**Background**

An events company runs half-time shows in sports halls and on playing fields, and builds its own equipment. It wants a radio-controlled robot with an air cannon that throws rolled T-shirts into the stands. The crew drives it out, fires a few shots and drives it back.

**Goals**

- Throw a rolled shirt, 77 mm across, 190 mm long and 330 g, at least 34 m. In a hall, lob it 13 m or less and stay below 4.5 m.
- Fire two full-range shots in a row from a charged air store.
- Change the elevation by radio over at least 15 degrees, end to end within 10 s, and never aim flatter than 40 degrees.
- Drive at 1.5 m/s, turn round inside a 2.1 m circle, and cross 1:12 ramps and 19 mm door sills.
- Run for 0.4 h on one charge.

**Constraints**

- One robot a year. Cost matters moderately: this is a middle-priced machine.
- At most 1,350 mm long, 650 mm wide and 1,300 mm high at any elevation, and 55 kg, so that two people can lift it into a van.
- One stop on the robot and one in a crew member's hand. After either stop, or loss of radio, it halts within 0.5 m.
- The firing air must be gone while a shirt is loaded, after a stop and without radio. Nothing that can shatter may hold stored air.
- Charging needs no opening of the body. The battery must come out with the cannon in place.
- Dry weather and halls only.
- The maker is a small sheet-metal, welding and machine shop. No mould or die pays for one robot, and welded frames stray by about half a millimetre.

---

**What the shirt asks of the structure**

I reckon on 25 m/s at the muzzle. With air drag that carries the shirt about 38 m, and it takes ½ × 0.33 × 25² = 103 J. A 3 in pipe has a 77.9 mm bore, which just passes the 77 mm shirt. Over 650 mm of barrel the mean push is only 103 / 0.65 = 160 N. The structure must stand the upper bound, though: the full 5.5 bar on the whole bore, 0.55 × 4,766 mm² = 2.6 kN of recoil.

**Air that is there only for the shot**

The simplest cannon fires straight from the tank. It loses, because full pressure would then stand behind the firing valve while someone loads a shirt. So a separate 1.16 l chamber sits beyond a 3/2 fill valve, which vents the chamber whenever it has no current. Stop and arming key both empty it; on loss of the driving radio the control program must.

One full shot takes 1.16 × 5.5 / 5.4 = 1.18 bar out of the 5.4 l tank. From 8.3 bar, two shots leave 5.9 bar, still above the firing pressure. The pressure that the radio asks for sets the range: 5.5 bar for the far stands, 3.2 bar for a lob of about 11 m.

The shirt is gone in about 2 × 0.65 / 25 = 52 ms, so a slow valve would open behind an empty barrel. I buy a direct-lift G1 solenoid valve that opens in 20 ms.

The chamber is welded 6061, 108 mm across with a 4 mm wall. If regulator and relief valve both fail it sees 8.3 bar. Beside the branch's opening, 25 mm of tube is left at each end, and the average stress there is 0.83 × 100 × 118 / 2 over 2 × 24.9 × 4 mm², about 25 MPa. The flat 8 mm end plugs see more, 1.24 × 0.83 × (50 / 8)² = 40 MPa, and about twice that beside the ports. Welded 6061 keeps roughly 100 MPa. Before it holds air, the bare chamber, its ports plugged, must pass a water test at 1.5 × 8.3 = 12.5 bar, since no sum shows a bad weld. The PVC reducer and barrel lie beyond the valve and see pressure only during a shot. The two necks that join chamber, valve and reducer are steel.

**A low pivot on the barrel's own line**

With the pivot on top of the rim, about 175 mm higher, the muzzle would reach 1,373 mm at full elevation and break the height limit. I put it inside the tub, 138 mm above the floor, and the highest point becomes 1,198 mm.

The pivot also lies on the barrel's axis, so recoil goes into the frame and not into the elevating strut. Two 8 mm cheeks hand it to a beam across the 408 mm between the drive rails. Each cheek brings 1.3 kN at 159 mm from a rail, 207 N m. In a 50 × 3 mm square tube, loaded diagonally, that is 35 MPa, where welded 6063 keeps roughly 55 MPa. The 25 × 2 mm frame tube would see 224 MPa and yield.

A bought 12 V screw actuator raises the barrel. It locks itself, so it needs no brake. A plain gearmotor at the pivot would need one, and would feel every knock on the muzzle through a long lever. The strut acts at least 527 mm from the pivot. The cannon's weight, estimated at 17 N m with a shirt in and the barrel lowest, therefore asks for about 32 N of its 500 N. Its 165 mm stroke gives 44 to 61 degrees in 8.3 s. Fully shut, it lets the barrel go no lower.

**Turning without dragging the tyres**

Four plain tyres on a 703 mm wheelbase lose. In a turn they drag sideways 352 mm from the middle, while drive acts only about 230 mm out. They must then push 1.5 times as hard as they drag, so they would spin and scrub. So each front wheel is two bought omni wheels bolted together, with 36 rollers in all, and the rear ones have solid rubber tyres that hold the course. The robot turns about the middle of its rear axle.

At the lowest elevation the recoil's line meets the floor behind the rear tyres and tries to lift the nose. Two castors under the tail catch it. They hang 20 mm clear, so that the rear tyres stay down. At the foot of a 1:12 ramp the tail drops 200 / 12 = 17 mm.

**Twenty to one beside each wheel**

On the ramp 55 kg needs 55 × 9.81 / 12 = 45 N. The sill is harder: a 180 mm wheel with a quarter of the weight needs 135 N × 55.3 mm = 7.5 N m. Each wheel has a 12 V motor, limited to 40 A, which gives 8 N m rated and 13 N m peak through 20:1. The motor's 5,300 rpm would make 265 rpm at the wheel; the controller holds 160 rpm, which is 1.5 m/s.

A single gear pair would need a 320-tooth, 320 mm gear, larger than the wheel. Two module 1 stages, 16:64 and 17:85, fit in a case 37 mm deep with an 11 mm cover. At peak the second stage carries 13 / 0.0425 = 306 N on a 12 mm face, about 84 MPa at the pinion's tooth root, which is modest for case-hardened 16MnCr5.

The 12 mm axle runs in two 6001 bearings. The front wheel's outer row of rollers hangs 70 mm outside the outer one, and the axle sees about 63 MPa at the keyseat when that row carries a quarter of the weight. The keyseat's notch about doubles that, and peak torque adds 43 MPa of shear: some 150 MPa in all, against roughly 400 MPa that quenched and tempered 42CrMo4 bears in rotating bending.

**A frame for one machine**

At one a year the structure comes from stock and general tools. The rim and posts are sawn 25 × 2 mm 6063 tube, TIG welded. The drive rails are laser-cut and folded 3 mm 5052, and the painted skins are 1.5 mm. Gear cases are milled from 6061, with the bearing seats and dowel holes of each half in one set-up. To absorb weld distortion, the rails have 25.5 mm openings for 25 mm tube, and panels have 5.5 mm holes for 4.2 mm screws. Pivot holes are reamed in line once both cheeks are welded to their beam.

**Current, stops and moving leads**

Four drives at 40 A, 15 A for the compressor and 7 A for the board make 182 A, behind a 200 A breaker and contactor. The stop button and a radio stop receiver both sit in the contactor's coil circuit. When it opens, four relays short the wheel motors, because a free-rolling robot would coast. On the deck the button would sit only 0.3 m above the floor, so it stands at the tail on a post of the rim's own tube, 0.61 m up and facing back. A 150 N slap bends the post's foot with 150 × 0.335 = 50 N m, 38 MPa, also under the weld's 55 MPa.

Running at 300 W for 0.4 h takes 120 Wh. At 25 A sealed lead-acid yields only about half of what it holds, so a 12 V 18 Ah battery, with 216 Wh, would give 108 Wh and fall short. I buy 22 Ah in the same 181 × 77 × 167 mm case, about 1 kg heavier: half of its 264 Wh is 132 Wh. Its maker's table must promise 25 A for 24 minutes. It lies forward, against the tank's weight at the tail. Leads are held by 15 tie mounts and two P-clips, with slack loops at the pivot and the actuator's foot. A self-coiling hose joins tank and regulator.

**Building it and opening it**

The order is frame, gearboxes from inside the rails, wheels, castors, floor with electrics, rear panel, deck, stop button, tank and compressor, cannon, nose and side panels, actuator. Battery and cover go in last. The clear cover is two halves on hook-and-loop pads that come off sideways at any elevation, so the battery lifts out past the cannon. A socket in the rear panel charges it in place, with the breaker left closed.

**Check against the brief**

- Reach 34 m, and lob of 13 m below 4.5 m: to be tested; reckoned at 38 m, and at 11 m below 4 m.
- Two full shots: met from a full tank. The compressor restarts only at 6.2 bar and a full shot needs 6.7 bar, so at times the first shot waits. Two need 5.5 + 2 × 1.18 = 7.9 bar: the pressure switch must be changed for one that restarts there.
- Elevation: range and time met, 17 degrees in 8.3 s. Lowest aim: met on the level, 44 degrees; missed nose down on a 1:12 ramp, 44 − 4.8 = 39 degrees, so the actuator's foot must move up.
- Speed 1.5 m/s: met with the barrel above 52 degrees; below that the control program must hold it to 0.5 m/s. Turning circle: met, 1.92 m with the barrel lowest.
- Ramp: met, with 3 mm left under the castors. Sill: they clear it by only 1 mm, which tyre squash and weld stray can use up, so shorter castors are needed; the climb is to be tested.
- Run time 0.4 h: not shown yet; on paper 0.4 × 132 / 120 = 0.44 h with a new battery; it takes 45% of the nominal charge. To be tested.
- Size: met, 1,256 × 570 × 1,198 mm at the worst elevations.
- Mass 55 kg: to be weighed; the pieces add up to about 51 kg.
- Two stops: met, with the button on its post and a hand-held transmitter that is bought as a set with the receiver on board. Halt within 0.5 m: to be tested; about 0.3 m expected.
- Firing air released: met after a stop or with the key off; on loss of the driving radio it needs the control program, which isn't in the model yet. No brittle store, charging: met. Battery access: met, as the 22 Ah battery is no larger than an 18 Ah one.
- Dry use: met; the body is not sealed. Driving on grass isn't shown; the small rollers must be tried on a playing field.
- One a year without moulds or dies: met. Cost: not costed; parts and hours must be priced before release.

Two other weak spots remain. Below 52 degrees the muzzle stands ahead of the nose, by up to 113 mm, at a small child's face height, 0.9 m. The control program must then hold the wheels to 0.5 m/s, and a ring of soft rubber foam, 19 mm thick, stands 20 mm ahead of the barrel's hard edge. Whether that spares a face stays open until the blow is measured. The elevation range is short, so range depends on well-controlled pressure, which test shots must map.

**Water before air**

The chamber's water test holds up release.

design.py (build123d, millimetres) builds the pieces and their assembly, and ends with product, the parts list, where each made piece names the folder of its shop programs. Its other words: bodies: what moves as one, the first standing still; joins: how the copies of a body hold; joints: a tree, each at 0 in the pose drawn; stops: copies that meet at the end of a range; loops: pins that close a linkage; couples: gears, screws, belts and cables; rolls: how it runs on the floor; springs: their two ends; cables: drawn only; order: each copy with the way it comes from, and how far; show: about six seconds of the product at work; along: threaded on before the wire is fixed; yearly: how many are made in a year; spec: the ratings, loads, sizes and flows of such a product; drives: what moves each axis; tools: tool points with their payload; tolerances: datums, sizes and fits that matter, by piece. Part 1 of 4:

FILE: design.py
"""Radio-controlled T-shirt cannon robot: a four-wheel-drive tub with an air cannon that a screw actuator elevates."""

import itertools
import math

from build123d import *


# ---------------------------------------------------------------- frame and panels
TUBE, TUBE_WALL, TUBE_CORNER = 25, 2, 1
RIM_LENGTH, RIM_Y, RIM_Z = 1010, 265, 275
RIM_UNDER, RIM_INNER, RIM_MIDDLE = RIM_Z - TUBE, RIM_Y - TUBE, RIM_Y - TUBE / 2
PERFORATION, PERFORATION_PITCH, PERFORATIONS = 5.1, 12.7, 79
DECK_LENGTH, DECK_T = 178, 2
REAR_TUBE_X, DECK_TUBE_X, MID_TUBE_X, FRONT_TUBE_X = TUBE / 2, DECK_LENGTH - TUBE / 2, 258, RIM_LENGTH - TUBE / 2
MID_BOLT_Y = RIM_INNER - 12
AXLE_Z, FRONT_AXLE_X = 90, 958
REAR_AXLE_X = 255
RAIL_Y, RAIL_T, RAIL_HEIGHT, RAIL_FLANGE = 207, 3, 110, 25  # drive rails
RAIL_INNER, RAIL_BOTTOM, RAIL_TOP = RAIL_Y - RAIL_T, AXLE_Z - RAIL_HEIGHT / 2, AXLE_Z + RAIL_HEIGHT / 2
TAIL_X, TAIL_STEP_X, TAIL_Z, FLANGE_X = 38, 118, 92, 145
RAIL_WINDOWS, RAIL_WINDOW = (535, 700), (140, 50)
MEMBER_X, MEMBER_Z = (432, 802), 50  # cross members
MEMBER_TOP = MEMBER_Z + TUBE
BEAM, BEAM_WALL, BEAM_X = 50, 3, 335  # pivot beam
BEAM_TOP = MEMBER_Z + BEAM
PANEL_T, PANEL_REAR_X, PANEL_TOP, PANEL_FLANGE, PANEL_FLANGE_X = 1.5, 186, 254, 18, (360, 835)
NOSE_X, NOSE_CHEEK, NOSE_LIP = 1100, 40, 25
NOSE_Z = RIM_Z - (NOSE_X - RIM_LENGTH)  # the nose slopes at 45 degrees
BUMPER_X, BUMPER_Y = NOSE_X - PANEL_T - TUBE / 2, RIM_Y - 2
ARCH_R, ARCH_FRONT_Z = 102, 150
STUB_X, STUB_LENGTH, STUB_SCREW_Z = (PANEL_REAR_X + TUBE / 2, FRONT_TUBE_X), 55, 218
POST_SCREW_Z = (100, 225)
NOSE_CHEEK_SCREW = (NOSE_X - 20, 167)
NOSE_SCREW_Y, REAR_SCREW_Y, DECK_SCREW_Y = (-190, -70, 70, 190), (-210, -70, 70, 210), (-225, 225)
NOSE_LIP_Z, NOSE_ACCESS = RIM_Z - 15, 10
SLEEVE_HOLE = 12  # sleeves keep the tank bolts from crushing the tubes
REAR_PANEL_T, REAR_PANEL_Z, REAR_PANEL_FLANGE = 2, 120, 18
PILOT, TAPPING_CLEAR, TAPPING_LENGTH = 3.3, 4.5, 9.5  # for 4.2 tapping screws
PANEL_HOLE, TUBE_PLAY, VENT = 5.5, 0.5, 4  # room for the welded frame to stray; a vent in each tube that is welded shut
CLEAR = {3: 3.4, 4: 4.5, 5: 5.5, 6: 6.6}
COVER_X, COVER_T, COVER_SLOT, COVER_SLOT_X, COVER_CORNER = (485, 1005), 5, 76, (635, 858), 5
COVER_SEAM = 1  # the cover is two halves, which come off sideways at any elevation
BEARER_T, BEARER_HEIGHT, BEARER_CORNER, BEARER_SCREW_Z, BEARER_SCREW = 8, 40, 3, (212, 238), 16  # a clear bar carries the halves' inner edges
PAD, PAD_X = (58, 22, 3), (COVER_X[0] + 30, COVER_X[1] - 30)
FLOOR_T, FLOOR_Y, FLOOR_SCREW_Y = 2.5, 179, (-165, 0, 165)
FLOOR_Z = MEMBER_TOP + FLOOR_T
TRAY_X, TRAY_TOP, TRAY_BOLT_X, TRAY_BOLT_Z = (TAIL_X, 112), 130, (52, 94), 118
CASTOR_X, CASTOR_Y, CASTOR_PLATE, CASTOR_HOLES = 75, 165, 60, 46
CASTOR_HEIGHT, CASTOR_WHEEL, CASTOR_TRAIL, CASTOR_HEADING = 72, 50, 20, 0  # 20 clear of the floor, so that the rear tyres stay down on a 1:12 ramp and a 19 sill

# ---------------------------------------------------------------- wheel drives
# z runs outward along the axle from the rail's inner face, x toward the motor
MODULE, BACKLASH = 1, 0.08
MOTOR_TEETH, IDLER_TEETH, PINION_TEETH, OUTPUT_TEETH = 16, 64, 17, 85  # 20:1; the motor's pinion passes through its pilot hole
IDLER_X = MODULE * (PINION_TEETH + OUTPUT_TEETH) / 2
MOTOR_X = IDLER_X + MODULE * (MOTOR_TEETH + IDLER_TEETH) / 2
CASE_DEPTH, CASE_FLOOR, CASE_WALL, CASE_COVER = 37, 11, 3.5, 11
CASE_ROOM = (45, 33)  # radii round the axle and round the motor
CASE_SPIGOT, CASE_SPIGOT_HEIGHT, CASE_BORE, CASE_TAP = 34, 2.5, 24, 13
CASE_EAR, CASE_BLEND = 6, 8
CASE_SCREWS = [(x, side * y) for x, y in ((-37, 36), (MOTOR_X + 28, 27)) for side in (1, -1)]
CASE_DOWELS, DOWEL, DOWEL_LENGTH, DOWEL_SLOT = [(70, 41), (70, -41)], 4, 12, 5  # the first dowel locates, the second clocks in a slot
B6001, B608 = (12, 17.1, 28, 8), (8, 12.5, 22, 7)  # bore, over the inner ring, outside, width
DOWEL_SEAT, DOWEL_SLIP = DOWEL - 0.03, DOWEL + 0.03  # tight in a case, free in its cover
SEAT_PLAY, JOURNAL_FIT = 0.01, 0.005  # outer rings slide in H7 seats, inner rings are pressed on k5 journals
SHAFT_FIT, SLIP, END_PLAY = 0.02, 0.03, 0.3
AXLE, AXLE_END, AXLE_TAP, AXLE_THREAD = B6001[0], 44, 20, 15
SPACER, SPACER_LENGTH = 16.5, 3
OUTPUT_GEAR_Z, OUTPUT_FACE, OUTPUT_HUB, GEAR_HUB_D = -CASE_DEPTH + 2, 12, 21, 24
IDLER_GEAR_Z, IDLER_FACE, IDLER_HUB = -CASE_DEPTH + 1, 8, 9
PINION_Z = (IDLER_GEAR_Z + IDLER_HUB, -CASE_FLOOR - 1)
MOTOR_PINION_Z, MOTOR_PINION_FACE = IDLER_GEAR_Z - 0.5, 10
KEY, KEY_DEPTH, KEYWAY_TOP = 4, 2.5, AXLE / 2 + 1.8  # DIN 6885 A
GEAR_KEY, IDLER_KEY, WHEEL_KEY = (OUTPUT_GEAR_Z + OUTPUT_HUB / 2, 20), (IDLER_GEAR_Z + IDLER_HUB / 2, 8), (14, 25)  # middle and length; 90 MPa on a flank at most
MOTOR_D, MOTOR_LENGTH, MOTOR_PILOT, MOTOR_BOLTS, MOTOR_SHAFT, MOTOR_KEY = 63.5, 110, 19, 50.8, 8, 2  # 2.5 in competition motor
MOTOR_Z, MOTOR_SOCKET = -CASE_DEPTH - CASE_COVER, 6
HUB_FACE, HUB_END, HUB_FLANGE, HUB_PILOT, HUB_BOLTS = 33, 59, 60, 28, 47.6
HUB_WASHER, WASHER = (6.4, 17, 3), (5.3, 10, 1)  # DIN 6340, ISO 7089

# ---------------------------------------------------------------- wheels
WHEEL_D, WHEEL_WIDTH = 2 * AXLE_Z, 40
WHEEL_FACE = HUB_FACE + WHEEL_WIDTH
DISC_T, DISC_D, DISC_BOLTS = WHEEL_WIDTH / 2, 174, 126  # two omni wheels, bolted together, make each front wheel
ROLLERS, ROLLER_D, ROLLER_LENGTH, ROLLER_PIN = 18, 16, 18, 3
ROLLER_R = (WHEEL_D - ROLLER_D) / 2
NOTCH, NOTCH_R, NOTCH_CORNER = ROLLER_LENGTH + 1, ROLLER_R - ROLLER_D / 2 - 1.5, 2.6
DISC_HOLES, DISC_HOLE_TURN = 12, 15  # one hole on, the second wheel's rollers stand between the first's
TYRE_SEAT, TYRE_Z, RIM_WALL, RIM_WEB = 150, (-25, 10), 4, 6  # rear wheel

# ---------------------------------------------------------------- cannon
# z runs up the barrel from the pivot, x toward its underside
PIVOT, ELEVATION = (320, 138), 50.5
PIVOT_PIN, BUSH_D, BUSH_FIT, BUSH_FLANGE, BUSH_COLLAR = 12, 15, 0.06, 20, 2  # pivot
LUG_T, LUG_Y, LUG_R, CHEEK_R, SIDE_PLAY = 8, 30, 14, 14, 0.6
CHEEK_Y = LUG_Y + LUG_T + BUSH_COLLAR + SIDE_PLAY
CLIP_Y, PIVOT_CLIP = CHEEK_Y + LUG_T + SIDE_PLAY, (9, 18.5, 1.1)
# The chamber holds 1.16 l. With the valve open in 30 ms, 5.5 bar gives a 330 g shirt 25 m/s and 38 m; 3.2 bar lobs it 11 m, under 4 m high.
FIRING_BAR, TANK_BAR = 5.5, 8.3
CHAMBER_S, CHAMBER_D, CHAMBER_WALL, CHAMBER_LENGTH = 72, 108, 4, 140
PLUG_T, PLUG_SUNK = 8, 3
PLUG_PORT_R, PLUG_PORTS = 26, dict(sensor=60, inlet=150, relief=240, gauge=330)  # in the left plug, by their angle from the barrel
G1, G1_PITCH, G1_CORE, G1_LENGTH = 33.25, 2.309, 30.5, 17  # ISO 228 pipe threads
G14, G14_PITCH, G14_CORE = 13.16, 1.337, 11.8
BRANCH_D, BRANCH_S, BRANCH_SHOULDER, BRANCH_END, BRANCH_BOSS = 90, CHAMBER_S + 18, 152, 180, 56
NECK_BORE, LOWER_NECK_D, UPPER_NECK_D, NECK_HEX, NECK_HEX_HEIGHT, NECK_COLLAR = 24, 36, 41, 46, 18, 6
VALVE_S, VALVE_LENGTH, VALVE_LIFT, VALVE_SEAT = 318, 84, 6, 16
VALVE_IN, VALVE_OUT = VALVE_S - VALVE_LENGTH / 2, VALVE_S + VALVE_LENGTH / 2
REDUCER_S, STOP_S, REDUCER_END, REDUCER_D = 420, 503, 545, 100
REDUCER_STUD, REDUCER_THREAD = 38, 40  # a long thread, as it is in plastic
BARREL_D, BARREL_WALL, BARREL_LENGTH, STOP_T = 88.9, 5.5, 650, 2  # 3 in schedule 40; shirt stop
MUZZLE_RING, MUZZLE_AHEAD = (89, 127, 60), 20  # soft, and ahead of the barrel's hard edge
STRAP_T, STRAP_WIDTH, STRAP_S, STRAP_BEND, STRAP_FLAT = 2, 24, 514, 2, 2.5
STRAP_HOLES, STRAP_HOLE, STRAP_HOLE_STEP = 11, 6, 24
EAR_GAP, EAR_END, EAR_WIDTH = 4, 89, 38
EAR_HOLE_X, EAR_HOLE_S = (66, 80), (523, 542)
EYE_X, EYE_S, EYE_PIN, EYE_CLIP = EAR_HOLE_X[1], EAR_HOLE_S[1], 6, (5, 11, 0.7)
SHIRT_D, SHIRT_LENGTH = 77, 190

# ---------------------------------------------------------------- actuator, bought
# z runs from the foot pin to the eye, x toward the motor
FOOT, FOOT_LUG_T, FOOT_LUG_R, FOOT_TANG, FOOT_GAP = (972, 289), 5, 10, 20, 21
SHUT, STROKE = 264, 165  # the barrel rises from 44 to 61 degrees; stroke
GUIDE_TUBE_D, GUIDE_TUBE_END, NOSE_END, ROD_D = 36, 240, 246, 20
BOX_R, BOX_CORNER, BOX_BASE_Z, BOX_SEAM_Z, BOX_TOP, TANG_END = 25.5, 7, 11, 20, 54, 8
GEARMOTOR_X, GEARMOTOR_D, GEARMOTOR_END, GEARMOTOR_CAP = 40, 35, 108, 16
GUIDE_TUBE_BORE, NUT_FLOOR, NUT_LENGTH = 32, 43, 10  # of the inside only the nut and its room are drawn
CLEVIS_SLOT, CLEVIS_THROAT = 8.5, 12.5

# ---------------------------------------------------------------- air supply
# from the middle of the deck's top face
TANK_D, TANK_LENGTH, TANK_DISH, TANK_WALL, TANK_Z, TANK_FOOT_Y = 138, 410, 24, 2, 74, 145
TANK_TOP, TANK_BOLT_Y = TANK_Z + TANK_D / 2, (-TANK_FOOT_Y, TANK_FOOT_Y)
PLATFORM_Z, PUMP_X, PUMP_Z, PUMP_D = TANK_TOP + 10, 2, 192, 66
PUMP_Y, PUMP_NUT = -57, 8
PUMP_FEET = [(PUMP_X + x, PUMP_Y + y) for x in (-33, 33) for y in (-89, 89)]
TANK_PORTS = dict(inlet=(58, 0), relief=(88, 0), switch=(95, 35), gauge=(122, 0), outlet=(168, 0))  # y, and lean toward the front; each fitting turns clear of the others
DRAIN_Y, DRAIN_HOLE = 100, 28  # at the lowest point, through the deck
PORT_Z, HOSE_D, COIL_R = TANK_TOP + 8, 8, 22
COIL_PITCHES = [11] * 7 + [13, 15, 18, 22, 27] + [33] * 11  # close where it lies on the rim, drawn out where it hangs
REGULATOR = (BEAM_X, -125)

# ---------------------------------------------------------------- electrics
BATTERY, BATTERY_AT, BATTERY_SHEET, BATTERY_FOOT = (167, 181, 77), (698, 60), 1.5, 24  # lying on its side
BATTERY_BOLT_Y = BATTERY[1] / 2 + BATTERY_FOOT / 2 + 3
BATTERY_PLAY, BATTERY_STRAP, BATTERY_LIP = 4, 40, 32
BATTERY_PAD = (25, BATTERY_PLAY + 0.3)  # 6 mm foam takes up the battery's tolerance; drawn squeezed
CLINCH = (6.4, 8.7)  # shank and body of an M5 clinch nut
CONTROLLER_AT, CONTROLLER_HOLES = [(x, -132) for x in (560, 624, 688, 752)], [(-23, -27), (23, 27)]
BREAKER_AT, BREAKER_HOLES = (480, -132), [(-17, 29), (17, -29)]
CONTACTOR_AT, CONTACTOR_HOLES = (480, -48), [(0, -30), (0, 30)]
FUSES_AT, FUSES_HOLES = (562, -8), [(0, -52), (0, 52)]
RELAY_AT, RELAY_HOLES = (480, 30), [(0, 21)]
BOARD_AT, BOARD, BOARD_T, BOARD_STAND = (520, 120), (120, 90), 1.6, 10
BOARD_HOLES = [(x * (BOARD[0] / 2 - 4), y * (BOARD[1] / 2 - 4)) for x in (-1, 0, 1) for y in (-1, 1)]
BOARD_PLUGS = {"supply": (44, -35), "motor": (44, 35), "position": (25, 38), "pressure": (11.5, 38), "receiver": (-14, 38), "key": (-31, 38), "valve": (-44, -36), "fill": (-29, -37), "relay": (24, -37),
               **{f"drive {k + 1}": (7.5 * k - 14.5, -30) for k in range(4)}}
RECEIVER_X, RADIO_STOP_X, FLANGE_Y = 540, 478, RAIL_Y - RAIL_FLANGE + 10
RADIO_STOP, RADIO_STOP_HOLES = (24, 46, 20), [(0, -30), (0, 30)]
CONTACTOR_TOP, CONTACTOR_STUDS, STUD_LENGTH = 52, [(0, -11), (0, 11)], 14
FUSE_HOLDER, HOLDER_REACH, HOLDER_TAB = (24, 24, 14), 24, 2  # its tab lies on the contactor's live stud
CLIP, CLIP_BORE = (19, 4), 12
P_CLIP, P_CLIP_BORE, P_CLIP_REACH = (12, 2), 9, 14
SWITCH_X, SWITCH_Y, SWITCH_HOLE = dict(start=92, key=132), 222, 22.3  # on the deck, left of the tank
STOP_POST_X, STOP_POST, STOP_BUTTON_Z = 48, 395, 610  # the post stands on the left rim rail
STOP_BOX, STOP_SHANK, STOP_LUGS = (68, 68, 52), 10, [(-41, 0), (41, 0)]
BUSHING = (12, 16, 20)  # bore, hole and flange, where the stop button's leads pass the deck
JACK_Y, JACK_Z, JACK_D = -110, 190, 12

BASE = (Align.CENTER, Align.CENTER, Align.MIN)
TOP = (Align.CENTER, Align.CENTER, Align.MAX)
CORNER = (Align.MIN, Align.MIN, Align.MIN)


def sin(degrees):
    return math.sin(math.radians(degrees))


def cos(degrees):
    return math.cos(math.radians(degrees))


def polar(radius, degrees):
    return radius * cos(degrees), radius * sin(degrees)


# ================================================================ sketches that several pieces share
def chamfered(outside, inside=None):
    """A turned piece's outside and inside as (radius, z) points, from rows of (diameter, z) or (diameter, z, chamfer), z rising."""
    inside = inside or [(0, outside[0][1]), (0, outside[-1][1])]
    ring = [*outside, *inside[::-1]]
    spots = [Vector(row[0] / 2, row[1]) for row in ring]
    cut = [[spot + (near - spot).normalized() * row[2] for near in (spots[k - 1], spots[(k + 1) % len(ring)])] if len(row) > 2 else [spot]
           for k, (row, spot) in enumerate(zip(ring, spots))]
    flat = lambda groups: [(p.X, p.Y) for group in groups for p in group]
    return flat(cut[:len(outside)]), flat(cut[len(outside):])[::-1]


def half_section(outside, inside=None):
    outer, inner = chamfered(outside, inside)
    with BuildSketch(Plane.XZ) as section:
        Polygon(*outer, *inner[::-1], align=None)
    return section.sketch


def blended_section(rows, blends):
    """A half section whose corners in blends, each (diameter, z): radius, are rounded."""
    with BuildSketch(Plane.XZ) as section:
        outer, inner = chamfered(*rows)
        Polygon(*outer, *inner[::-1], align=None)
        for (d, z), radius in blends.items():
            fillet(section.vertices().sort_by_distance((d / 2, z))[0], radius)
    return section.sketch


def gear_outline(teeth):
    """Involute teeth of 20 degrees, the first on the x axis."""
    pitch = MODULE * teeth / 2
    base, tip, root = pitch * cos(20), pitch + MODULE, pitch - 1.25 * MODULE
    involute = lambda r: math.sqrt((r / base) ** 2 - 1) - math.acos(base / r) if r > base else 0
    half = lambda r: math.degrees((math.pi * MODULE / 2 - BACKLASH) / (2 * pitch) + involute(pitch) - involute(r))
    start = max(base, root)
    radii = (start, (start + tip) / 2, tip)
    with BuildSketch() as tooth:
        with BuildLine():
            for side in (-1, 1):
                ThreePointArc(*(polar(r, side * half(r)) for r in radii))
            Line(polar(tip, -half(tip)), polar(tip, half(tip)))
            Polyline(*(polar(r, side * half(start)) for r, side in ((start, -1), (root - 0.5, -1), (root - 0.5, 1), (start, 1))))
        make_face()
    with BuildSketch() as outline:
        Circle(root)
        with PolarLocations(0, teeth):
            add(tooth.sketch)
    return outline.sketch


def bent_section(plane, points, thickness):
    """A sheet's section along a line through the middle of its thickness, bent with an inside radius of one thickness."""
    spots = [Vector(point) for point in points]
    normals = [Vector(start.Y - end.Y, end.X - start.X).normalized() for start, end in zip(spots, spots[1:])]
    mitres = [normals[0], *((a + b) / (1 + a.dot(b)) for a, b in zip(normals, normals[1:])), normals[-1]]
    skin = {side: [spot + mitre * side * thickness / 2 for spot, mitre in zip(spots, mitres)] for side in (1, -1)}
    with BuildSketch(plane) as section:
        Polygon(*skin[-1], *skin[1][::-1], align=None)
        for k, (before, after) in enumerate(zip(normals, normals[1:]), 1):
            inner = 1 if before.cross(after).Z > 0 else -1
            for side, radius in ((inner, thickness), (-inner, 2 * thickness)):
                fillet(section.vertices().sort_by_distance(skin[side][k])[0], radius)
    return section.sketch


def tube_section(size=TUBE, wall=TUBE_WALL):
    with BuildSketch(Plane.YZ) as section:
        RectangleRounded(size, size, TUBE_CORNER)
        Rectangle(size - 2 * wall, size - 2 * wall, mode=Mode.SUBTRACT)
    return section.sketch


def belt_outline(small, large, distance):
    """Two circles on the x axis and the tangents between them."""
    lean = math.degrees(math.acos((large - small) / distance))
    (x0, y0), (x1, y1) = polar(large, lean), polar(small, lean)
    with BuildSketch() as outline:
        with BuildLine():
            ThreePointArc((x0, y0), (-large, 0), (x0, -y0))
            Line((x0, -y0), (distance + x1, -y1))
            ThreePointArc((distance + x1, -y1), (distance + small, 0), (distance + x1, y1))
            Line((distance + x1, y1), (x0, y0))
        make_face()
    return outline.sketch


# ================================================================ frame: square tube along x, TIG welded
# Each tube is its length and its holes: (along, across, the face that is drilled, diameter).
CROSS_TUBE, POST, DECK_POST = 2 * RIM_INNER, RIM_UNDER - MEMBER_TOP, RIM_UNDER - RAIL_TOP
UP, DOWN, LEFT, RIGHT = (0, 0, 1), (0, 0, -1), (0, 1, 0), (0, -1, 0)
DECK_HOLES = [(y, 0, face, d) for ys, face, d in ((TANK_BOLT_Y, UP, CLEAR[6]), (TANK_BOLT_Y, DOWN, SLEEVE_HOLE), (DECK_SCREW_Y, UP, PILOT)) for y in ys]
REGULATOR_HOLES = [(0, -27), (0, 27)]
TUBES = {
    "rim_rail": (RIM_LENGTH, [((k - PERFORATIONS // 2) * PERFORATION_PITCH, 0, RIGHT, PERFORATION) for k in range(PERFORATIONS)]),
    "rear_tube": (CROSS_TUBE, DECK_HOLES + [(y, 0, LEFT, PILOT) for y in REAR_SCREW_Y]),
    "deck_tube": (CROSS_TUBE, DECK_HOLES),
    "mid_tube": (CROSS_TUBE, [(side * MID_BOLT_Y, 0, face, CLEAR[5]) for side in (1, -1) for face in (UP, DOWN)]),
    "front_tube": (CROSS_TUBE, [(y, NOSE_LIP_Z - RIM_Z + TUBE / 2, face, d) for face, d in ((RIGHT, PANEL_HOLE), (LEFT, NOSE_ACCESS)) for y in NOSE_SCREW_Y]),
    "post": (POST, [(z - MEMBER_TOP - POST / 2, 0, face, PILOT) for face, zs in ((RIGHT, POST_SCREW_Z), (UP, BEARER_SCREW_Z), (DOWN, BEARER_SCREW_Z)) for z in zs]),
    "panel_stub": (STUB_LENGTH, [(STUB_SCREW_Z - RIM_UNDER + STUB_LENGTH / 2, 0, RIGHT, PILOT)]),
    "deck_post": (DECK_POST, [(0, 0, LEFT, VENT)]),
    "stop_post": (STOP_POST, [(STOP_BUTTON_Z + x - RIM_Z - STOP_POST / 2, 0, DOWN, PILOT) for x, _ in STOP_LUGS]),
    "cross_member": (2 * RIM_Y, [(y, 0, UP, PILOT) for y in FLOOR_SCREW_Y]),
    "bumper_tube": (2 * BUMPER_Y, [(y, 0, RIGHT, PILOT) for y in NOSE_SCREW_Y]),
    "pivot_beam": (2 * RAIL_INNER, [(REGULATOR[1] + y, 0, UP, PILOT) for _, y in REGULATOR_HOLES] + [(0, 0, DOWN, VENT)], BEAM, BEAM_WALL),
}


def hole_mouth(along, across, face, size):
    return Vector(along, 0, across) + Vector(face) * size / 2


def drilled_tube(length, holes, size=TUBE, wall=TUBE_WALL):
    with BuildPart() as tube:
        extrude(tube_section(size, wall), amount=length / 2, both=True)
        for diameter in dict.fromkeys(d for *_, d in holes):
            with Locations(*(Plane(hole_mouth(along, across, face, size), z_dir=face) for along, across, face, d in holes if d == diameter)):
                Cylinder(diameter / 2, 2 * wall, align=TOP, mode=Mode.SUBTRACT)
    return tube.part


def make_rim_rail():
    return drilled_tube(*TUBES["rim_rail"])


def make_rear_tube():
    return drilled_tube(*TUBES["rear_tube"])


def make_deck_tube():
    return drilled_tube(*TUBES["deck_tube"])


def make_mid_tube():
    return drilled_tube(*TUBES["mid_tube"])


def make_front_tube():
    return drilled_tube(*TUBES["front_tube"])


def make_post():
    return drilled_tube(*TUBES["post"])


def make_panel_stub():
    return drilled_tube(*TUBES["panel_stub"])


def make_deck_post():
    return drilled_tube(*TUBES["deck_post"])


def make_stop_post():
    return drilled_tube(*TUBES["stop_post"])


def make_cross_member():
    return drilled_tube(*TUBES["cross_member"])


def make_bumper_tube():
    return drilled_tube(*TUBES["bumper_tube"])


def make_pivot_beam():
    return drilled_tube(*TUBES["pivot_beam"])


SLEEVE_LENGTH = TUBE - TUBE_WALL
CRUSH_SLEEVE = [(SLEEVE_HOLE - 0.2, 0, 0.3), (SLEEVE_HOLE - 0.2, SLEEVE_LENGTH, 0.5)], [(CLEAR[6], 0), (CLEAR[6], SLEEVE_LENGTH)]


def make_crush_sleeve():
    with BuildPart() as sleeve:
        revolve(half_section(*CRUSH_SLEEVE), axis=Axis.Z)
    return sleeve.part


RAIL_SCREW_X = [x - y for x, holes in ((RADIO_STOP_X, RADIO_STOP_HOLES), *((x, RELAY_HOLES) for x, _ in CONTROLLER_AT)) for _, y in holes]  # the right rail carries the radio stop and the brake relays


def drive_rail(side):
    """The channel that carries one side's gearboxes; side is -1 on the right and 1 on the left."""
    web, toe, end = RAIL_Y - RAIL_T / 2, RAIL_Y - RAIL_FLANGE, BUMPER_X - TUBE / 2
    low, high = RAIL_BOTTOM + RAIL_T / 2, RAIL_TOP - RAIL_T / 2
    flat_low, flat_high = RAIL_BOTTOM + 2 * RAIL_T, RAIL_TOP - 2 * RAIL_T
    with BuildPart() as rail:
        extrude(bent_section(Plane.YZ.offset(FLANGE_X), [(-toe, low), (-web, low), (-web, high), (-toe, high)], RAIL_T), amount=end - FLANGE_X, dir=(1, 0, 0))
        with BuildSketch(Plane.XZ.offset(RAIL_INNER)) as tail:
            Polygon((TAIL_X, TAIL_Z), (TAIL_STEP_X, TAIL_Z), (TAIL_STEP_X, flat_low), (FLANGE_X, flat_low), (FLANGE_X, flat_high), (TAIL_X, flat_high), align=None)
            fillet(tail.vertices().filter_by(lambda v: v.X < FLANGE_X - 1), 5)
        extrude(amount=RAIL_T)
        with BuildSketch(Plane.XZ.offset(RAIL_INNER)):
            for axle in (REAR_AXLE_X, FRONT_AXLE_X):
                with Locations((axle, AXLE_Z)):
                    Circle((CASE_SPIGOT + 0.3) / 2)
                    with Locations(*((-x, y) for x, y in CASE_SCREWS)):
                        Circle(CLEAR[5] / 2)
            with Locations(*((x, TRAY_BOLT_Z) for x in TRAY_BOLT_X)):
                Circle(CLEAR[5] / 2)
            with Locations(*((x, MEMBER_Z + (TUBE + TUBE_PLAY) / 2) for x in MEMBER_X)):
                RectangleRounded(TUBE + TUBE_PLAY, TUBE + TUBE_PLAY, 0.5)
            with Locations(*((x, AXLE_Z) for x in RAIL_WINDOWS)):
                RectangleRounded(*RAIL_WINDOW, 15)
        extrude(amount=RAIL_T, mode=Mode.SUBTRACT)
        if side > 0:
            mirror(about=Plane.XZ, mode=Mode.REPLACE)
        else:
            with Locations(*((x, -FLANGE_Y, RAIL_TOP) for x in RAIL_SCREW_X)):
                Cylinder(PILOT / 2, RAIL_T, align=TOP, mode=Mode.SUBTRACT)
    return rail.part


def make_right_drive_rail():
    return drive_rail(-1)


def make_left_drive_rail():
    return drive_rail(1)


def make_pivot_cheek():
    """Stands on the pivot beam and hooks over its rear face; the origin is the pivot."""
    back, seat = BEAM_X - BEAM / 2 - PIVOT[0], BEAM_TOP - PIVOT[1]
    with BuildPart() as cheek:
        with BuildSketch() as outline:
            Polygon((-CHEEK_R - 5, seat - 36), (back, seat - 36), (back, seat), (back + BEAM - 6, seat), (back + BEAM - 6, seat + 8),
                    polar(CHEEK_R, 45), polar(CHEEK_R, 170), (-CHEEK_R - 5, seat + 8), align=None)
            Circle(CHEEK_R)
            Circle(PIVOT_PIN / 2, mode=Mode.SUBTRACT)
        extrude(amount=LUG_T)
    return cheek.part


def make_foot_lug():
    """Stands on the front tube; the origin is the actuator's foot pin."""
    heel, seat = RIM_LENGTH - 6 - FOOT[0], RIM_Z - FOOT[1]
    with BuildPart() as lug:
        with BuildSketch():
            Polygon(polar(FOOT_LUG_R, 255), (6, seat), (heel, seat), (heel, seat + 7), (heel - 16, FOOT_LUG_R), (0, FOOT_LUG_R), align=None)
            Circle(FOOT_LUG_R)
            Circle(EYE_PIN / 2, mode=Mode.SUBTRACT)
        extrude(amount=FOOT_LUG_T)
    return lug.part


CASTOR_BOLTS = [(CASTOR_X + x * CASTOR_HOLES / 2, side * CASTOR_Y + y * CASTOR_HOLES / 2) for side in (-1, 1) for x in (-1, 1) for y in (-1, 1)]


def make_castor_tray():
    wall, floor = RAIL_INNER - RAIL_T / 2, TAIL_Z + RAIL_T / 2
    with BuildPart() as tray:
        extrude(bent_section(Plane.YZ.offset(TRAY_X[0]), [(-wall, TRAY_TOP), (-wall, floor), (wall, floor), (wall, TRAY_TOP)], RAIL_T), amount=TRAY_X[1] - TRAY_X[0], dir=(1, 0, 0))
        with Locations(*((x, y, floor) for x, y in CASTOR_BOLTS)):
            Cylinder(CLEAR[5] / 2, RAIL_T, mode=Mode.SUBTRACT)
        with Locations(*((x, 0, TRAY_BOLT_Z) for x in TRAY_BOLT_X)):
            Cylinder(CLEAR[5] / 2, 2 * RAIL_Y, rotation=(90, 0, 0), mode=Mode.SUBTRACT)
    return tray.part


# ================================================================ panels
SIDE_SCREWS = [(x, z) for x in MEMBER_X for z in POST_SCREW_Z] + [(x, STUB_SCREW_Z) for x in STUB_X] + [NOSE_CHEEK_SCREW]


def side_panel(side):
    middle, flat_z = RIM_Y + PANEL_T / 2, RAIL_BOTTOM + 2 * PANEL_T
    arch_top = Vector(FRONT_AXLE_X, AXLE_Z) + Vector(polar(ARCH_R, 72))
    with BuildPart() as panel:
        with BuildSketch(Plane.XZ.offset(RIM_Y)) as outline:
            with BuildLine():
                Polyline((FRONT_AXLE_X - ARCH_R, AXLE_Z), (FRONT_AXLE_X - ARCH_R - 6, flat_z), (PANEL_REAR_X, flat_z), (PANEL_REAR_X, PANEL_TOP),
                         (RIM_LENGTH + RIM_Z - PANEL_TOP, PANEL_TOP), (NOSE_X, NOSE_Z), (NOSE_X, ARCH_FRONT_Z), arch_top)
                RadiusArc(arch_top, (FRONT_AXLE_X - ARCH_R, AXLE_Z), -ARCH_R)
            make_face()
            fillet(outline.vertices().filter_by(lambda v: v.X == PANEL_REAR_X or v.X == NOSE_X or v.Y == flat_z), 3)
            with Locations(*SIDE_SCREWS):
                Circle(PANEL_HOLE / 2, mode=Mode.SUBTRACT)
        extrude(amount=PANEL_T, dir=RIGHT)
        hem = [(-middle, flat_z + 5), (-middle, RAIL_BOTTOM + PANEL_T / 2), (PANEL_FLANGE - RIM_Y, RAIL_BOTTOM + PANEL_T / 2)]
        extrude(bent_section(Plane.YZ.offset(PANEL_FLANGE_X[0]), hem, PANEL_T), amount=PANEL_FLANGE_X[1] - PANEL_FLANGE_X[0], dir=(1, 0, 0))
        if side > 0:
            mirror(about=Plane.XZ, mode=Mode.REPLACE)
    return panel.part


def make_right_side_panel():
    return side_panel(-1)


def make_left_side_panel():
    return side_panel(1)


def make_nose_panel():
    """A lip behind the slope lies on the front tube; two cheeks turn back inside the side panels."""
    half, inset = PANEL_T / 2, 2 * PANEL_T
    lip, front, edge = RIM_LENGTH + half, NOSE_X - half, RIM_Y - half
    line = [(lip, RIM_Z - NOSE_LIP), (lip, RIM_Z), (front, RIM_Z - (front - lip)), (front, MEMBER_Z)]
    cheek_z = (MEMBER_TOP + 3, NOSE_Z - 6)
    with BuildPart() as nose:
        extrude(bent_section(Plane.XZ, line, PANEL_T), amount=RIM_Y - inset, both=True)
        wrap = [(NOSE_X - NOSE_CHEEK, -edge), (front, -edge), (front, edge), (NOSE_X - NOSE_CHEEK, edge)]
        extrude(bent_section(Plane.XY.offset(cheek_z[0]), wrap, PANEL_T), amount=cheek_z[1] - cheek_z[0], dir=UP)
        with Locations(*((lip, y, NOSE_LIP_Z) for y in NOSE_SCREW_Y)):
            Cylinder(PILOT / 2, PANEL_T, rotation=(0, 90, 0), mode=Mode.SUBTRACT)
        with Locations(*((front, y, MEMBER_Z + TUBE / 2) for y in NOSE_SCREW_Y)):
            Cylinder(PANEL_HOLE / 2, PANEL_T, rotation=(0, 90, 0), mode=Mode.SUBTRACT)
        with Locations((NOSE_CHEEK_SCREW[0], 0, NOSE_CHEEK_SCREW[1])):
            Cylinder(PILOT / 2, 2 * RIM_Y, rotation=(90, 0, 0), mode=Mode.SUBTRACT)
    return nose.part


def make_rear_panel():
    middle, low = -REAR_PANEL_T / 2, REAR_PANEL_Z + REAR_PANEL_T / 2
    with BuildPart() as panel:
        extrude(bent_section(Plane.XZ, [(middle, RIM_Z), (middle, low), (REAR_PANEL_FLANGE, low)], REAR_PANEL_T), amount=RIM_Y, both=True)
        with BuildSketch(Plane.YZ):
            with Locations(*((y, RIM_Z - TUBE / 2) for y in REAR_SCREW_Y)):
                Circle(PANEL_HOLE / 2)
            with Locations((JACK_Y, JACK_Z)):
                Circle((JACK_D + 0.2) / 2)
        extrude(amount=-REAR_PANEL_T, mode=Mode.SUBTRACT)
    return panel.part


TANK_BOLTS = [(x, y) for x in (REAR_TUBE_X, DECK_TUBE_X) for y in TANK_BOLT_Y]
DECK_SCREWS = [(x, y) for x in (REAR_TUBE_X, DECK_TUBE_X) for y in DECK_SCREW_Y]


def make_deck():
    with BuildPart() as deck:
        with BuildSketch():
            RectangleRounded(DECK_LENGTH, 2 * RIM_Y, 2, align=(Align.MIN, Align.CENTER))
            with Locations(*TANK_BOLTS):
                Circle(CLEAR[6] / 2, mode=Mode.SUBTRACT)
            with Locations((DECK_LENGTH / 2, DRAIN_Y)):
                Circle(DRAIN_HOLE / 2, mode=Mode.SUBTRACT)
            with Locations(*DECK_SCREWS):
                Circle(PANEL_HOLE / 2, mode=Mode.SUBTRACT)
            with Locations(*((x, SWITCH_Y) for x in SWITCH_X.values())):
                Circle(SWITCH_HOLE / 2, mode=Mode.SUBTRACT)  # IEC 60947-5-1 mounting hole
            with Locations((STOP_POST_X, SWITCH_Y)):
                Circle(BUSHING[1] / 2, mode=Mode.SUBTRACT)
            with Locations((STOP_POST_X, RIM_Y)):
                Rectangle(TUBE + 10, 2 * TUBE + 4, mode=Mode.SUBTRACT)  # round the stop button's post and its weld
        extrude(amount=DECK_T)
    return deck.part


def cover_outline():
    with BuildSketch() as outline:
        with Locations((COVER_X[0], COVER_SEAM / 2)):
            Rectangle(COVER_X[1] - COVER_X[0], RIM_Y - 1 - COVER_SEAM / 2, align=Align.MIN)
        with Locations((COVER_SLOT_X[0], 0)):
            Rectangle(RIM_LENGTH, COVER_SLOT, align=(Align.MAX, Align.CENTER), mode=Mode.SUBTRACT)
        with Locations((COVER_SLOT_X[1], 0)):
            Rectangle(RIM_LENGTH, COVER_SLOT, align=(Align.MIN, Align.CENTER), mode=Mode.SUBTRACT)
        fillet(outline.vertices(), COVER_CORNER)
    return outline.sketch


def make_clear_cover():
    """The left half, notched for the neck behind and for the actuator in front; turned over, it is the right half."""
    with BuildPart() as cover:
        extrude(cover_outline(), amount=COVER_T)
    return cover.part


COVER_Z = RIM_Z + PAD[2]
BEARER_HOLES = [(side * RIM_MIDDLE, z) for side in (-1, 1) for z in BEARER_SCREW_Z]


def bearer_outline():
    """Seen from the front; its ends pass under the rim and lie on the front posts."""
    under, low = COVER_Z - BEARER_HEIGHT, BEARER_SCREW_Z[0] - 12
    half = [(RIM_INNER - 2 * BEARER_HEIGHT, under), (RIM_INNER - 10, low), (RIM_Y - 1, low), (RIM_Y - 1, RIM_UNDER - 1), (RIM_INNER - 2, RIM_UNDER - 1), (RIM_INNER - 2, COVER_Z)]
    with BuildSketch() as outline:
        Polygon(*half, *((-y, z) for y, z in half[::-1]), align=None)
        fillet(outline.vertices(), BEARER_CORNER)
    return outline.sketch


def make_cover_bearer():
    with BuildPart() as bearer:
        extrude(bearer_outline(), amount=BEARER_T)
        with Locations(*BEARER_HOLES):
            Hole(PANEL_HOLE / 2)
    return bearer.part


def shifted(at, spots):
    return [(at[0] + x, at[1] + y) for x, y in spots]


FLOOR_SCREWS = [(x, y) for x in MEMBER_X for y in FLOOR_SCREW_Y]
UNIT_SCREWS = [*(spot for at in CONTROLLER_AT for spot in shifted(at, CONTROLLER_HOLES)), *shifted(BREAKER_AT, BREAKER_HOLES),
               *shifted(CONTACTOR_AT, CONTACTOR_HOLES), *shifted(FUSES_AT, FUSES_HOLES), *shifted(RELAY_AT, RELAY_HOLES)]
BATTERY_HOLES = [(0, -BATTERY_BOLT_Y), (0, BATTERY_BOLT_Y)]
STANDOFF_D = 4.2


def make_floor_plate():
    with BuildPart() as floor:
        with BuildSketch():
            with Locations((sum(MEMBER_X) / 2, 0)):
                RectangleRounded(MEMBER_X[1] - MEMBER_X[0] + TUBE, 2 * FLOOR_Y, 6)
            for spots, diameter in ((FLOOR_SCREWS, PANEL_HOLE), (UNIT_SCREWS, PILOT), (shifted(BATTERY_AT, BATTERY_HOLES), CLINCH[0]), (shifted(BOARD_AT, BOARD_HOLES), STANDOFF_D)):
                with Locations(*spots):
                    Circle(diameter / 2, mode=Mode.SUBTRACT)
        extrude(amount=FLOOR_T)
    return floor.part


def make_battery_tray():
    t = BATTERY_SHEET
    lip = BATTERY[0] / 2 + t / 2 + BATTERY_PLAY
    with BuildPart() as tray:
        extrude(bent_section(Plane.XZ, [(-lip, BATTERY_LIP), (-lip, t / 2), (lip, t / 2), (lip, BATTERY_LIP)], t), amount=BATTERY[1] / 2 + BATTERY_FOOT, both=True)
        with Locations(*BATTERY_HOLES):
            Cylinder(CLEAR[5] / 2, t, align=BASE, mode=Mode.SUBTRACT)
    return tray.part


def make_battery_strap():
    t = BATTERY_SHEET
    leg, toe, top = BATTERY[1] / 2 + t / 2 + BATTERY_PLAY, BATTERY[1] / 2 + BATTERY_FOOT, BATTERY[2] + BATTERY_PLAY + t / 2
    with BuildPart() as strap:
        extrude(bent_section(Plane.YZ, [(-toe, t / 2), (-leg, t / 2), (-leg, top), (leg, top), (leg, t / 2), (toe, t / 2)], t), amount=BATTERY_STRAP / 2, both=True)
        with Locations(*BATTERY_HOLES):
            Cylinder(CLEAR[5] / 2, t, align=BASE, mode=Mode.SUBTRACT)
    return strap.part


# ================================================================ wheel drives
def case_outline():
    with BuildSketch() as outline:
        add(belt_outline(CASE_ROOM[1] + CASE_WALL, CASE_ROOM[0] + CASE_WALL, MOTOR_X))
        with Locations(*CASE_SCREWS, *CASE_DOWELS):
            Circle(CASE_EAR)
        fillet(outline.vertices().filter_by(lambda v: any(abs(math.dist((v.X, v.Y), ear) - CASE_EAR) < 1e-3 for ear in CASE_SCREWS + CASE_DOWELS)), CASE_BLEND)
    return outline.sketch


def case_room():
    return belt_outline(CASE_ROOM[1], CASE_ROOM[0], MOTOR_X)


def bearing_seat(bearing, deeper=0):
    """A seat that opens downward, with a lead-in, and a relief so that only the outer ring bears."""
    seat, depth = bearing[2] + SEAT_PLAY, bearing[3] + deeper
    return half_section([(seat + 0.8, 0), (seat, 0.4), (seat, depth), (bearing[2] - 4, depth), (bearing[2] - 4, depth + 0.5)])


def seat_tool(bearing, deeper=0):
    with BuildPart() as tool:
        revolve(bearing_seat(bearing, deeper), axis=Axis.Z)
    return tool.part


def make_gear_case():
    with BuildPart() as case:
        extrude(case_outline(), amount=CASE_DEPTH, dir=DOWN)
        Cylinder(CASE_SPIGOT / 2, CASE_SPIGOT_HEIGHT, align=BASE)
        chamfer(case.edges().group_by(Axis.Z)[-1], 0.4)
        extrude(case_room().moved(Pos(Z=-CASE_FLOOR)), amount=CASE_DEPTH, dir=DOWN, mode=Mode.SUBTRACT)
        Hole(CASE_BORE / 2)
        for x, bearing in ((0, B6001), (IDLER_X, B608)):
            with Locations((x, 0, -CASE_FLOOR)):
                add(seat_tool(bearing), mode=Mode.SUBTRACT)
        with Locations(*CASE_SCREWS):
            Hole(4.2 / 2)
            Cylinder(5 / 2, CASE_TAP, align=TOP, mode=Mode.SUBTRACT)
            with Locations((0, 0, -CASE_DEPTH)):
                Cylinder(5 / 2, CASE_TAP, align=BASE, mode=Mode.SUBTRACT)
        with Locations(*((x, y, -CASE_DEPTH) for x, y in CASE_DOWELS)):
            Cylinder(DOWEL_SEAT / 2, DOWEL_LENGTH / 2 + 1, align=BASE, mode=Mode.SUBTRACT)
    return case.part


MOTOR_SCREWS = [(MOTOR_X, side * MOTOR_BOLTS / 2) for side in (1, -1)]


def dowel_slot(at):
    with BuildSketch() as slot:
        with Locations(at):
            SlotOverall(DOWEL_SLOT, DOWEL_SLIP, rotation=90)
    return slot.sketch


def make_gear_cover():
    """Its inner face is z = 0."""
    with BuildPart() as cover:
        extrude(case_outline(), amount=CASE_COVER, dir=DOWN)
        for x, bearing in ((0, B6001), (IDLER_X, B608)):
            with Locations(Location((x, 0, 0), (180, 0, 0))):
                add(seat_tool(bearing, END_PLAY), mode=Mode.SUBTRACT)
        for spots, diameter in ((CASE_SCREWS + MOTOR_SCREWS, CLEAR[5]), (CASE_DOWELS[:1], DOWEL_SLIP), ([(MOTOR_X, 0)], MOTOR_PILOT)):
            with Locations(*spots):
                Hole(diameter / 2)
        extrude(dowel_slot(CASE_DOWELS[1]), amount=CASE_COVER, dir=DOWN, mode=Mode.SUBTRACT)
    return cover.part


def gear_blank(teeth, face, bore, hub=None):
    """Outside and inside of a gear before hobbing; hub is its diameter and the length over all."""
    tip, length = MODULE * (teeth + 2), hub[1] if hub else face
    return [(tip, 0), (tip, face), *([(hub[0], face), (*hub, 0.3)] if hub else [])], [(bore, 0, 0.4), (bore, length, 0.4)]


OUTPUT_GEAR = gear_blank(OUTPUT_TEETH, OUTPUT_FACE, AXLE, (GEAR_HUB_D, OUTPUT_HUB))
IDLER_GEAR = gear_blank(IDLER_TEETH, IDLER_FACE, AXLE, (GEAR_HUB_D, IDLER_HUB))
MOTOR_PINION = gear_blank(MOTOR_TEETH, MOTOR_PINION_FACE, MOTOR_SHAFT)
LIGHTENING = {OUTPUT_TEETH: (52, 18), IDLER_TEETH: (40, 12)}  # circle and diameter of six holes


def keyed_gear(teeth, blank, key, keyway_top):
    with BuildPart() as gear:
        revolve(half_section(*blank), axis=Axis.Z)
        extrude(gear_outline(teeth), amount=CASE_DEPTH, dir=UP, mode=Mode.INTERSECT)
        Box(keyway_top, key, CASE_DEPTH, align=(Align.MIN, Align.CENTER, Align.MIN), mode=Mode.SUBTRACT)
        if teeth in LIGHTENING:
            with PolarLocations(LIGHTENING[teeth][0] / 2, 6):
                Hole(LIGHTENING[teeth][1] / 2)
    return gear.part


def make_output_gear():
    return keyed_gear(OUTPUT_TEETH, OUTPUT_GEAR, KEY, KEYWAY_TOP)


def make_idler_gear():
    return keyed_gear(IDLER_TEETH, IDLER_GEAR, KEY, KEYWAY_TOP)


def make_motor_pinion():
    return keyed_gear(MOTOR_TEETH, MOTOR_PINION, MOTOR_KEY, MOTOR_SHAFT / 2 + 1)


def keyseats(*keys):
    with BuildSketch(Plane.YZ.offset(AXLE / 2 - KEY_DEPTH)) as seats:
        for middle, length in keys:
            with Locations((0, middle)):
                SlotOverall(length, KEY, rotation=90)
    return seats.sketch


JOURNAL = B608[0] + JOURNAL_FIT
PINION_SHAFT = [(JOURNAL, -CASE_DEPTH - B608[3], 0.4), (JOURNAL, -CASE_DEPTH), (AXLE + SHAFT_FIT, -CASE_DEPTH, 0.4), (AXLE + SHAFT_FIT, PINION_Z[0]),
                (MODULE * (PINION_TEETH + 2), PINION_Z[0]), (MODULE * (PINION_TEETH + 2), PINION_Z[1]), (AXLE, PINION_Z[1]), (AXLE, -CASE_FLOOR),
                (JOURNAL, -CASE_FLOOR), (JOURNAL, -CASE_FLOOR + B608[3], 0.4)]


def make_pinion_shaft():
    with BuildPart() as shaft:
        revolve(half_section(PINION_SHAFT), axis=Axis.Z)
        extrude(gear_outline(PINION_TEETH), amount=60, dir=DOWN, mode=Mode.INTERSECT)
        extrude(keyseats(IDLER_KEY), amount=KEY, mode=Mode.SUBTRACT)
    return shaft.part


AXLE_SEAT = AXLE + JOURNAL_FIT
AXLE_OUTSIDE = [(AXLE_SEAT, -CASE_DEPTH - B6001[3], 0.4), (AXLE_SEAT, -CASE_DEPTH), (SPACER, -CASE_DEPTH, 0.3), (SPACER, OUTPUT_GEAR_Z, 0.3),
                (AXLE_SEAT, OUTPUT_GEAR_Z), (AXLE_SEAT, -SPACER_LENGTH), (AXLE - SLIP, -SPACER_LENGTH + 1), (AXLE - SLIP, AXLE_END, 0.5)]


def make_axle():
    with BuildPart() as axle:
        revolve(half_section(AXLE_OUTSIDE), axis=Axis.Z)
        extrude(keyseats(GEAR_KEY, WHEEL_KEY), amount=KEY, mode=Mode.SUBTRACT)
        with Locations((0, 0, AXLE_END)):
            CounterBoreHole(5 / 2, 6 / 2, AXLE_THREAD, AXLE_TAP)
    return axle.part


BEARING_SPACER = [(SPACER, 0, 0.2), (SPACER, SPACER_LENGTH, 0.2)], [(AXLE + 0.1, 0, 0.3), (AXLE + 0.1, SPACER_LENGTH, 0.3)]


def make_bearing_spacer():
    with BuildPart() as spacer:
        revolve(half_section(*BEARING_SPACER), axis=Axis.Z)
    return spacer.part


HUB_SEAT = AXLE_END + 1  # the end screw draws the hub, both spacers, the bearing and the gear against the axle's collar
WHEEL_HUB = ([(22, 0, 0.5), (22, 6), (30, 10), (30, HUB_FACE - 10), (HUB_FLANGE, HUB_FACE - 10, 0.5), (HUB_FLANGE, HUB_FACE, 0.5), (HUB_PILOT - 0.06, HUB_FACE), (HUB_PILOT - 0.06, HUB_END, 1)],
             [(AXLE, 0, 0.5), (AXLE, HUB_SEAT, 0.3), (20, HUB_SEAT), (20, HUB_END, 0.5)])


def make_wheel_hub():
    with BuildPart() as hub:
        revolve(half_section(*WHEEL_HUB), axis=Axis.Z)
        Box(KEYWAY_TOP, KEY, HUB_SEAT, align=(Align.MIN, Align.CENTER, Align.MIN), mode=Mode.SUBTRACT)
        with PolarLocations(HUB_BOLTS / 2, 6, DISC_HOLE_TURN):
            Hole(5 / 2)
    return hub.part


# ================================================================ wheels
def make_omni_wheel():
    """The body of one bought wheel, with its rollers' axles; z = 0 is its middle plane."""
    with BuildPart() as wheel:
        with BuildSketch():
            Circle(DISC_D / 2)
            with PolarLocations(NOTCH_R, ROLLERS):
                RectangleRounded(ROLLER_D + 10, NOTCH, NOTCH_CORNER, align=(Align.MIN, Align.CENTER), mode=Mode.SUBTRACT)
            Circle(HUB_PILOT / 2, mode=Mode.SUBTRACT)
            for circle in (HUB_BOLTS, DISC_BOLTS):
                with PolarLocations(circle / 2, DISC_HOLES, DISC_HOLE_TURN):
                    Circle(CLEAR[5] / 2, mode=Mode.SUBTRACT)
        extrude(amount=DISC_T / 2, both=True)
        with PolarLocations(ROLLER_R, ROLLERS):
            Cylinder(ROLLER_PIN / 2, NOTCH + 2, rotation=(90, 0, 0))
    return wheel.part


ROLLER_BORE, ROLLER_EDGE = ROLLER_PIN + 0.2, 1
ROLLER_CROWN = ROLLER_LENGTH / 2 - ROLLER_EDGE
ROLLER_SHOULDER = math.sqrt(AXLE_Z ** 2 - ROLLER_CROWN ** 2) - ROLLER_R  # the crown is an arc of the wheel's circle


def make_roller():
    end = ROLLER_LENGTH / 2
    with BuildPart() as roller:
        with BuildSketch(Plane.XZ):
            with BuildLine():
                ThreePointArc((ROLLER_SHOULDER, -ROLLER_CROWN), (ROLLER_D / 2, 0), (ROLLER_SHOULDER, ROLLER_CROWN))
                Polyline((ROLLER_SHOULDER, ROLLER_CROWN), (ROLLER_SHOULDER - ROLLER_EDGE, end), (ROLLER_BORE / 2, end), (ROLLER_BORE / 2, -end),
                         (ROLLER_SHOULDER - ROLLER_EDGE, -end), (ROLLER_SHOULDER, -ROLLER_CROWN))
            make_face()
        revolve(axis=Axis.Z)
    return roller.part


RIM_ROOM = TYRE_SEAT - 2 * RIM_WALL
REAR_RIM = ([(TYRE_SEAT, TYRE_Z[0], 1), (TYRE_SEAT, TYRE_Z[1], 1)],
            [(RIM_ROOM, TYRE_Z[0], 0.5), (RIM_ROOM, 0, 2), (HUB_PILOT, 0, 0.5), (HUB_PILOT, RIM_WEB, 0.5), (RIM_ROOM, RIM_WEB, 2), (RIM_ROOM, TYRE_Z[1], 0.5)])
RIM_WINDOWS = (100, 25)


def make_rear_rim():
    with BuildPart() as rim:
        revolve(half_section(*REAR_RIM), axis=Axis.Z)
        for circle, diameter in ((HUB_BOLTS, CLEAR[5]), RIM_WINDOWS):
            with PolarLocations(circle / 2, 6, DISC_HOLE_TURN):
                Hole(diameter / 2)
    return rim.part


def make_rear_tyre():
    with BuildPart() as tyre:
        Cylinder(WHEEL_D / 2, TYRE_Z[1] - TYRE_Z[0])
        fillet(tyre.edges().filter_by(GeomType.CIRCLE), 6)
        Hole((TYRE_SEAT + 0.04) / 2)
    return tyre.part


def make_castor_plate():
    """The origin is the middle of its top face."""
    with BuildPart() as plate:
        with BuildSketch():
            RectangleRounded(CASTOR_PLATE, CASTOR_PLATE, 6)
            with GridLocations(CASTOR_HOLES, CASTOR_HOLES, 2, 2):
                Circle(CLEAR[5] / 2, mode=Mode.SUBTRACT)
        extrude(amount=-2.5)
        Cylinder(19, 8, align=TOP)
        Cylinder(4, 14.2, align=TOP)
        with Locations((0, 0, -14.2)):
            Cylinder(7, 2, align=TOP)
    return plate.part


CASTOR_AXLE_Z = CASTOR_WHEEL / 2 - CASTOR_HEIGHT


def make_castor_fork():
    with BuildPart() as fork:
        with BuildSketch(Plane.XZ):
            Polygon((-14, -12), (CASTOR_TRAIL - 5, CASTOR_AXLE_Z - 5), (CASTOR_TRAIL + 7, CASTOR_AXLE_Z), (14, -12), align=None)
            with Locations((CASTOR_TRAIL, CASTOR_AXLE_Z)):
                Circle(7.5)
        extrude(amount=14, both=True)
        Box(200, 23, 200, mode=Mode.SUBTRACT)
        with Locations((0, 0, -8.1)):
            Cylinder(20, 6, align=TOP)
        Hole(4.05)
        with Locations((CASTOR_TRAIL, 0, CASTOR_AXLE_Z)):
            Cylinder(3, 34, rotation=(90, 0, 0))
    return fork.part

def make_castor_wheel():
    with BuildPart() as wheel:
        Cylinder(CASTOR_WHEEL / 2, 22.6)
        fillet(wheel.edges().filter_by(GeomType.CIRCLE), 4)
        Hole(3.05)
    return wheel.part


# ================================================================ cannon
CHAMBER_BORE = CHAMBER_D - 2 * CHAMBER_WALL
CHAMBER_TUBE = [(CHAMBER_D, -CHAMBER_LENGTH / 2, 1), (CHAMBER_D, CHAMBER_LENGTH / 2, 1)], [(CHAMBER_BORE, -CHAMBER_LENGTH / 2, 0.5), (CHAMBER_BORE, CHAMBER_LENGTH / 2, 0.5)]


def make_chamber_tube():
    """Lies crosswise; the branch enters along x."""
    with BuildPart() as tube:
        revolve(half_section(*CHAMBER_TUBE), axis=Axis.Z)
        with Locations(Plane.YZ):
            Cylinder((BRANCH_D + 0.2) / 2, CHAMBER_D, align=BASE, mode=Mode.SUBTRACT)
    return tube.part


CHAMBER_PLUG = [(CHAMBER_BORE - 0.2, 0, 0.5), (CHAMBER_BORE - 0.2, PLUG_T, 1)]


def make_chamber_plug():
    with BuildPart() as plug:
        revolve(half_section(CHAMBER_PLUG), axis=Axis.Z)
    return plug.part


def make_inlet_plug():
    with BuildPart() as plug:
        revolve(half_section(CHAMBER_PLUG), axis=Axis.Z)
        with Locations(*(polar(PLUG_PORT_R, angle) for angle in PLUG_PORTS.values())):
            Hole(G14 / 2)  # G1/4
    return plug.part


BRANCH_BORE = BRANCH_D - 2 * CHAMBER_WALL
CHAMBER_BRANCH = ([(BRANCH_D, BRANCH_S, 0.5), (BRANCH_D, BRANCH_SHOULDER), (BRANCH_BOSS, BRANCH_SHOULDER), (BRANCH_BOSS, BRANCH_END, 2)],
                  [(BRANCH_BORE, BRANCH_S, 0.5), (BRANCH_BORE, BRANCH_SHOULDER - 12), (G1 + 4, BRANCH_SHOULDER - 2), (G1 + 4, BRANCH_END - 18), (G1, BRANCH_END - 18), (G1, BRANCH_END)])
BRANCH_BLENDS = {CHAMBER_BRANCH[0][1]: 14, CHAMBER_BRANCH[0][2]: 2}


def make_chamber_branch():
    with BuildPart() as branch:
        revolve(blended_section(CHAMBER_BRANCH, BRANCH_BLENDS), axis=Axis.Z)
    return branch.part


def make_chamber_lug():
    """The origin is the pivot; y runs toward the chamber."""
    with BuildPart() as lug:
        with BuildSketch():
            Polygon(polar(LUG_R, 210), polar(LUG_R, -30), (30, 20), (30, CHAMBER_S), (-30, CHAMBER_S), (-30, 20), align=None)
            Circle(LUG_R)
            with Locations((0, CHAMBER_S)):
                Circle(CHAMBER_D / 2, mode=Mode.SUBTRACT)
            Circle(BUSH_D / 2, mode=Mode.SUBTRACT)
        extrude(amount=LUG_T)
    return lug.part


PIVOT_BUSH = ([(BUSH_D + BUSH_FIT, 0, 0.4), (BUSH_D + BUSH_FIT, LUG_T), (BUSH_FLANGE, LUG_T), (BUSH_FLANGE, LUG_T + BUSH_COLLAR, 0.3)],
              [(PIVOT_PIN + 0.05, 0, 0.3), (PIVOT_PIN + 0.05, LUG_T + BUSH_COLLAR, 0.3)])  # the bore closes by about 0.05 as it is pressed in


def make_pivot_bush():
    with BuildPart() as bush:
        revolve(half_section(*PIVOT_BUSH), axis=Axis.Z)
    return bush.part


PIN_END, CLIP_GROOVE = CLIP_Y + 5, PIVOT_CLIP[2] + 0.05
PIVOT_PIN_OUTSIDE = [(PIVOT_PIN - 0.05, -PIN_END, 0.8), (PIVOT_PIN - 0.05, PIN_END, 0.8)]


def make_pivot_pin():
    with BuildPart() as pin:
        revolve(half_section(PIVOT_PIN_OUTSIDE), axis=Axis.Z)
        for z in (CLIP_Y, -CLIP_Y - CLIP_GROOVE):
            revolve(half_section([(PIVOT_PIN, z), (PIVOT_PIN, z + CLIP_GROOVE)], [(PIVOT_CLIP[0], z), (PIVOT_CLIP[0], z + CLIP_GROOVE)]), axis=Axis.Z, mode=Mode.SUBTRACT)
    return pin.part


THREAD_RELIEF, RELIEF_D, RELIEF_R = 4, 30, 1.5


def threaded_neck(start, end, middle, stud=G1_LENGTH):
    """A G1 nipple whose shoulders lie at start and end."""
    return ([(G1, start - G1_LENGTH, 1.6), (G1, start - THREAD_RELIEF), (RELIEF_D, start - THREAD_RELIEF), (RELIEF_D, start), *middle,
             (RELIEF_D, end), (RELIEF_D, end + THREAD_RELIEF), (G1, end + THREAD_RELIEF), (G1, end + stud, 1.6)],
            [(NECK_BORE, start - G1_LENGTH, 0.5), (NECK_BORE, end + stud, 0.5)])


def neck_section(rows):
    """Both corners of each relief are rounded."""
    return blended_section(rows, {row: RELIEF_R for row in rows[0] if row[0] == RELIEF_D})


HEX_ROUND, HEX_TOP, COLLAR_S = 54, BRANCH_END + NECK_HEX_HEIGHT, VALVE_IN - NECK_COLLAR
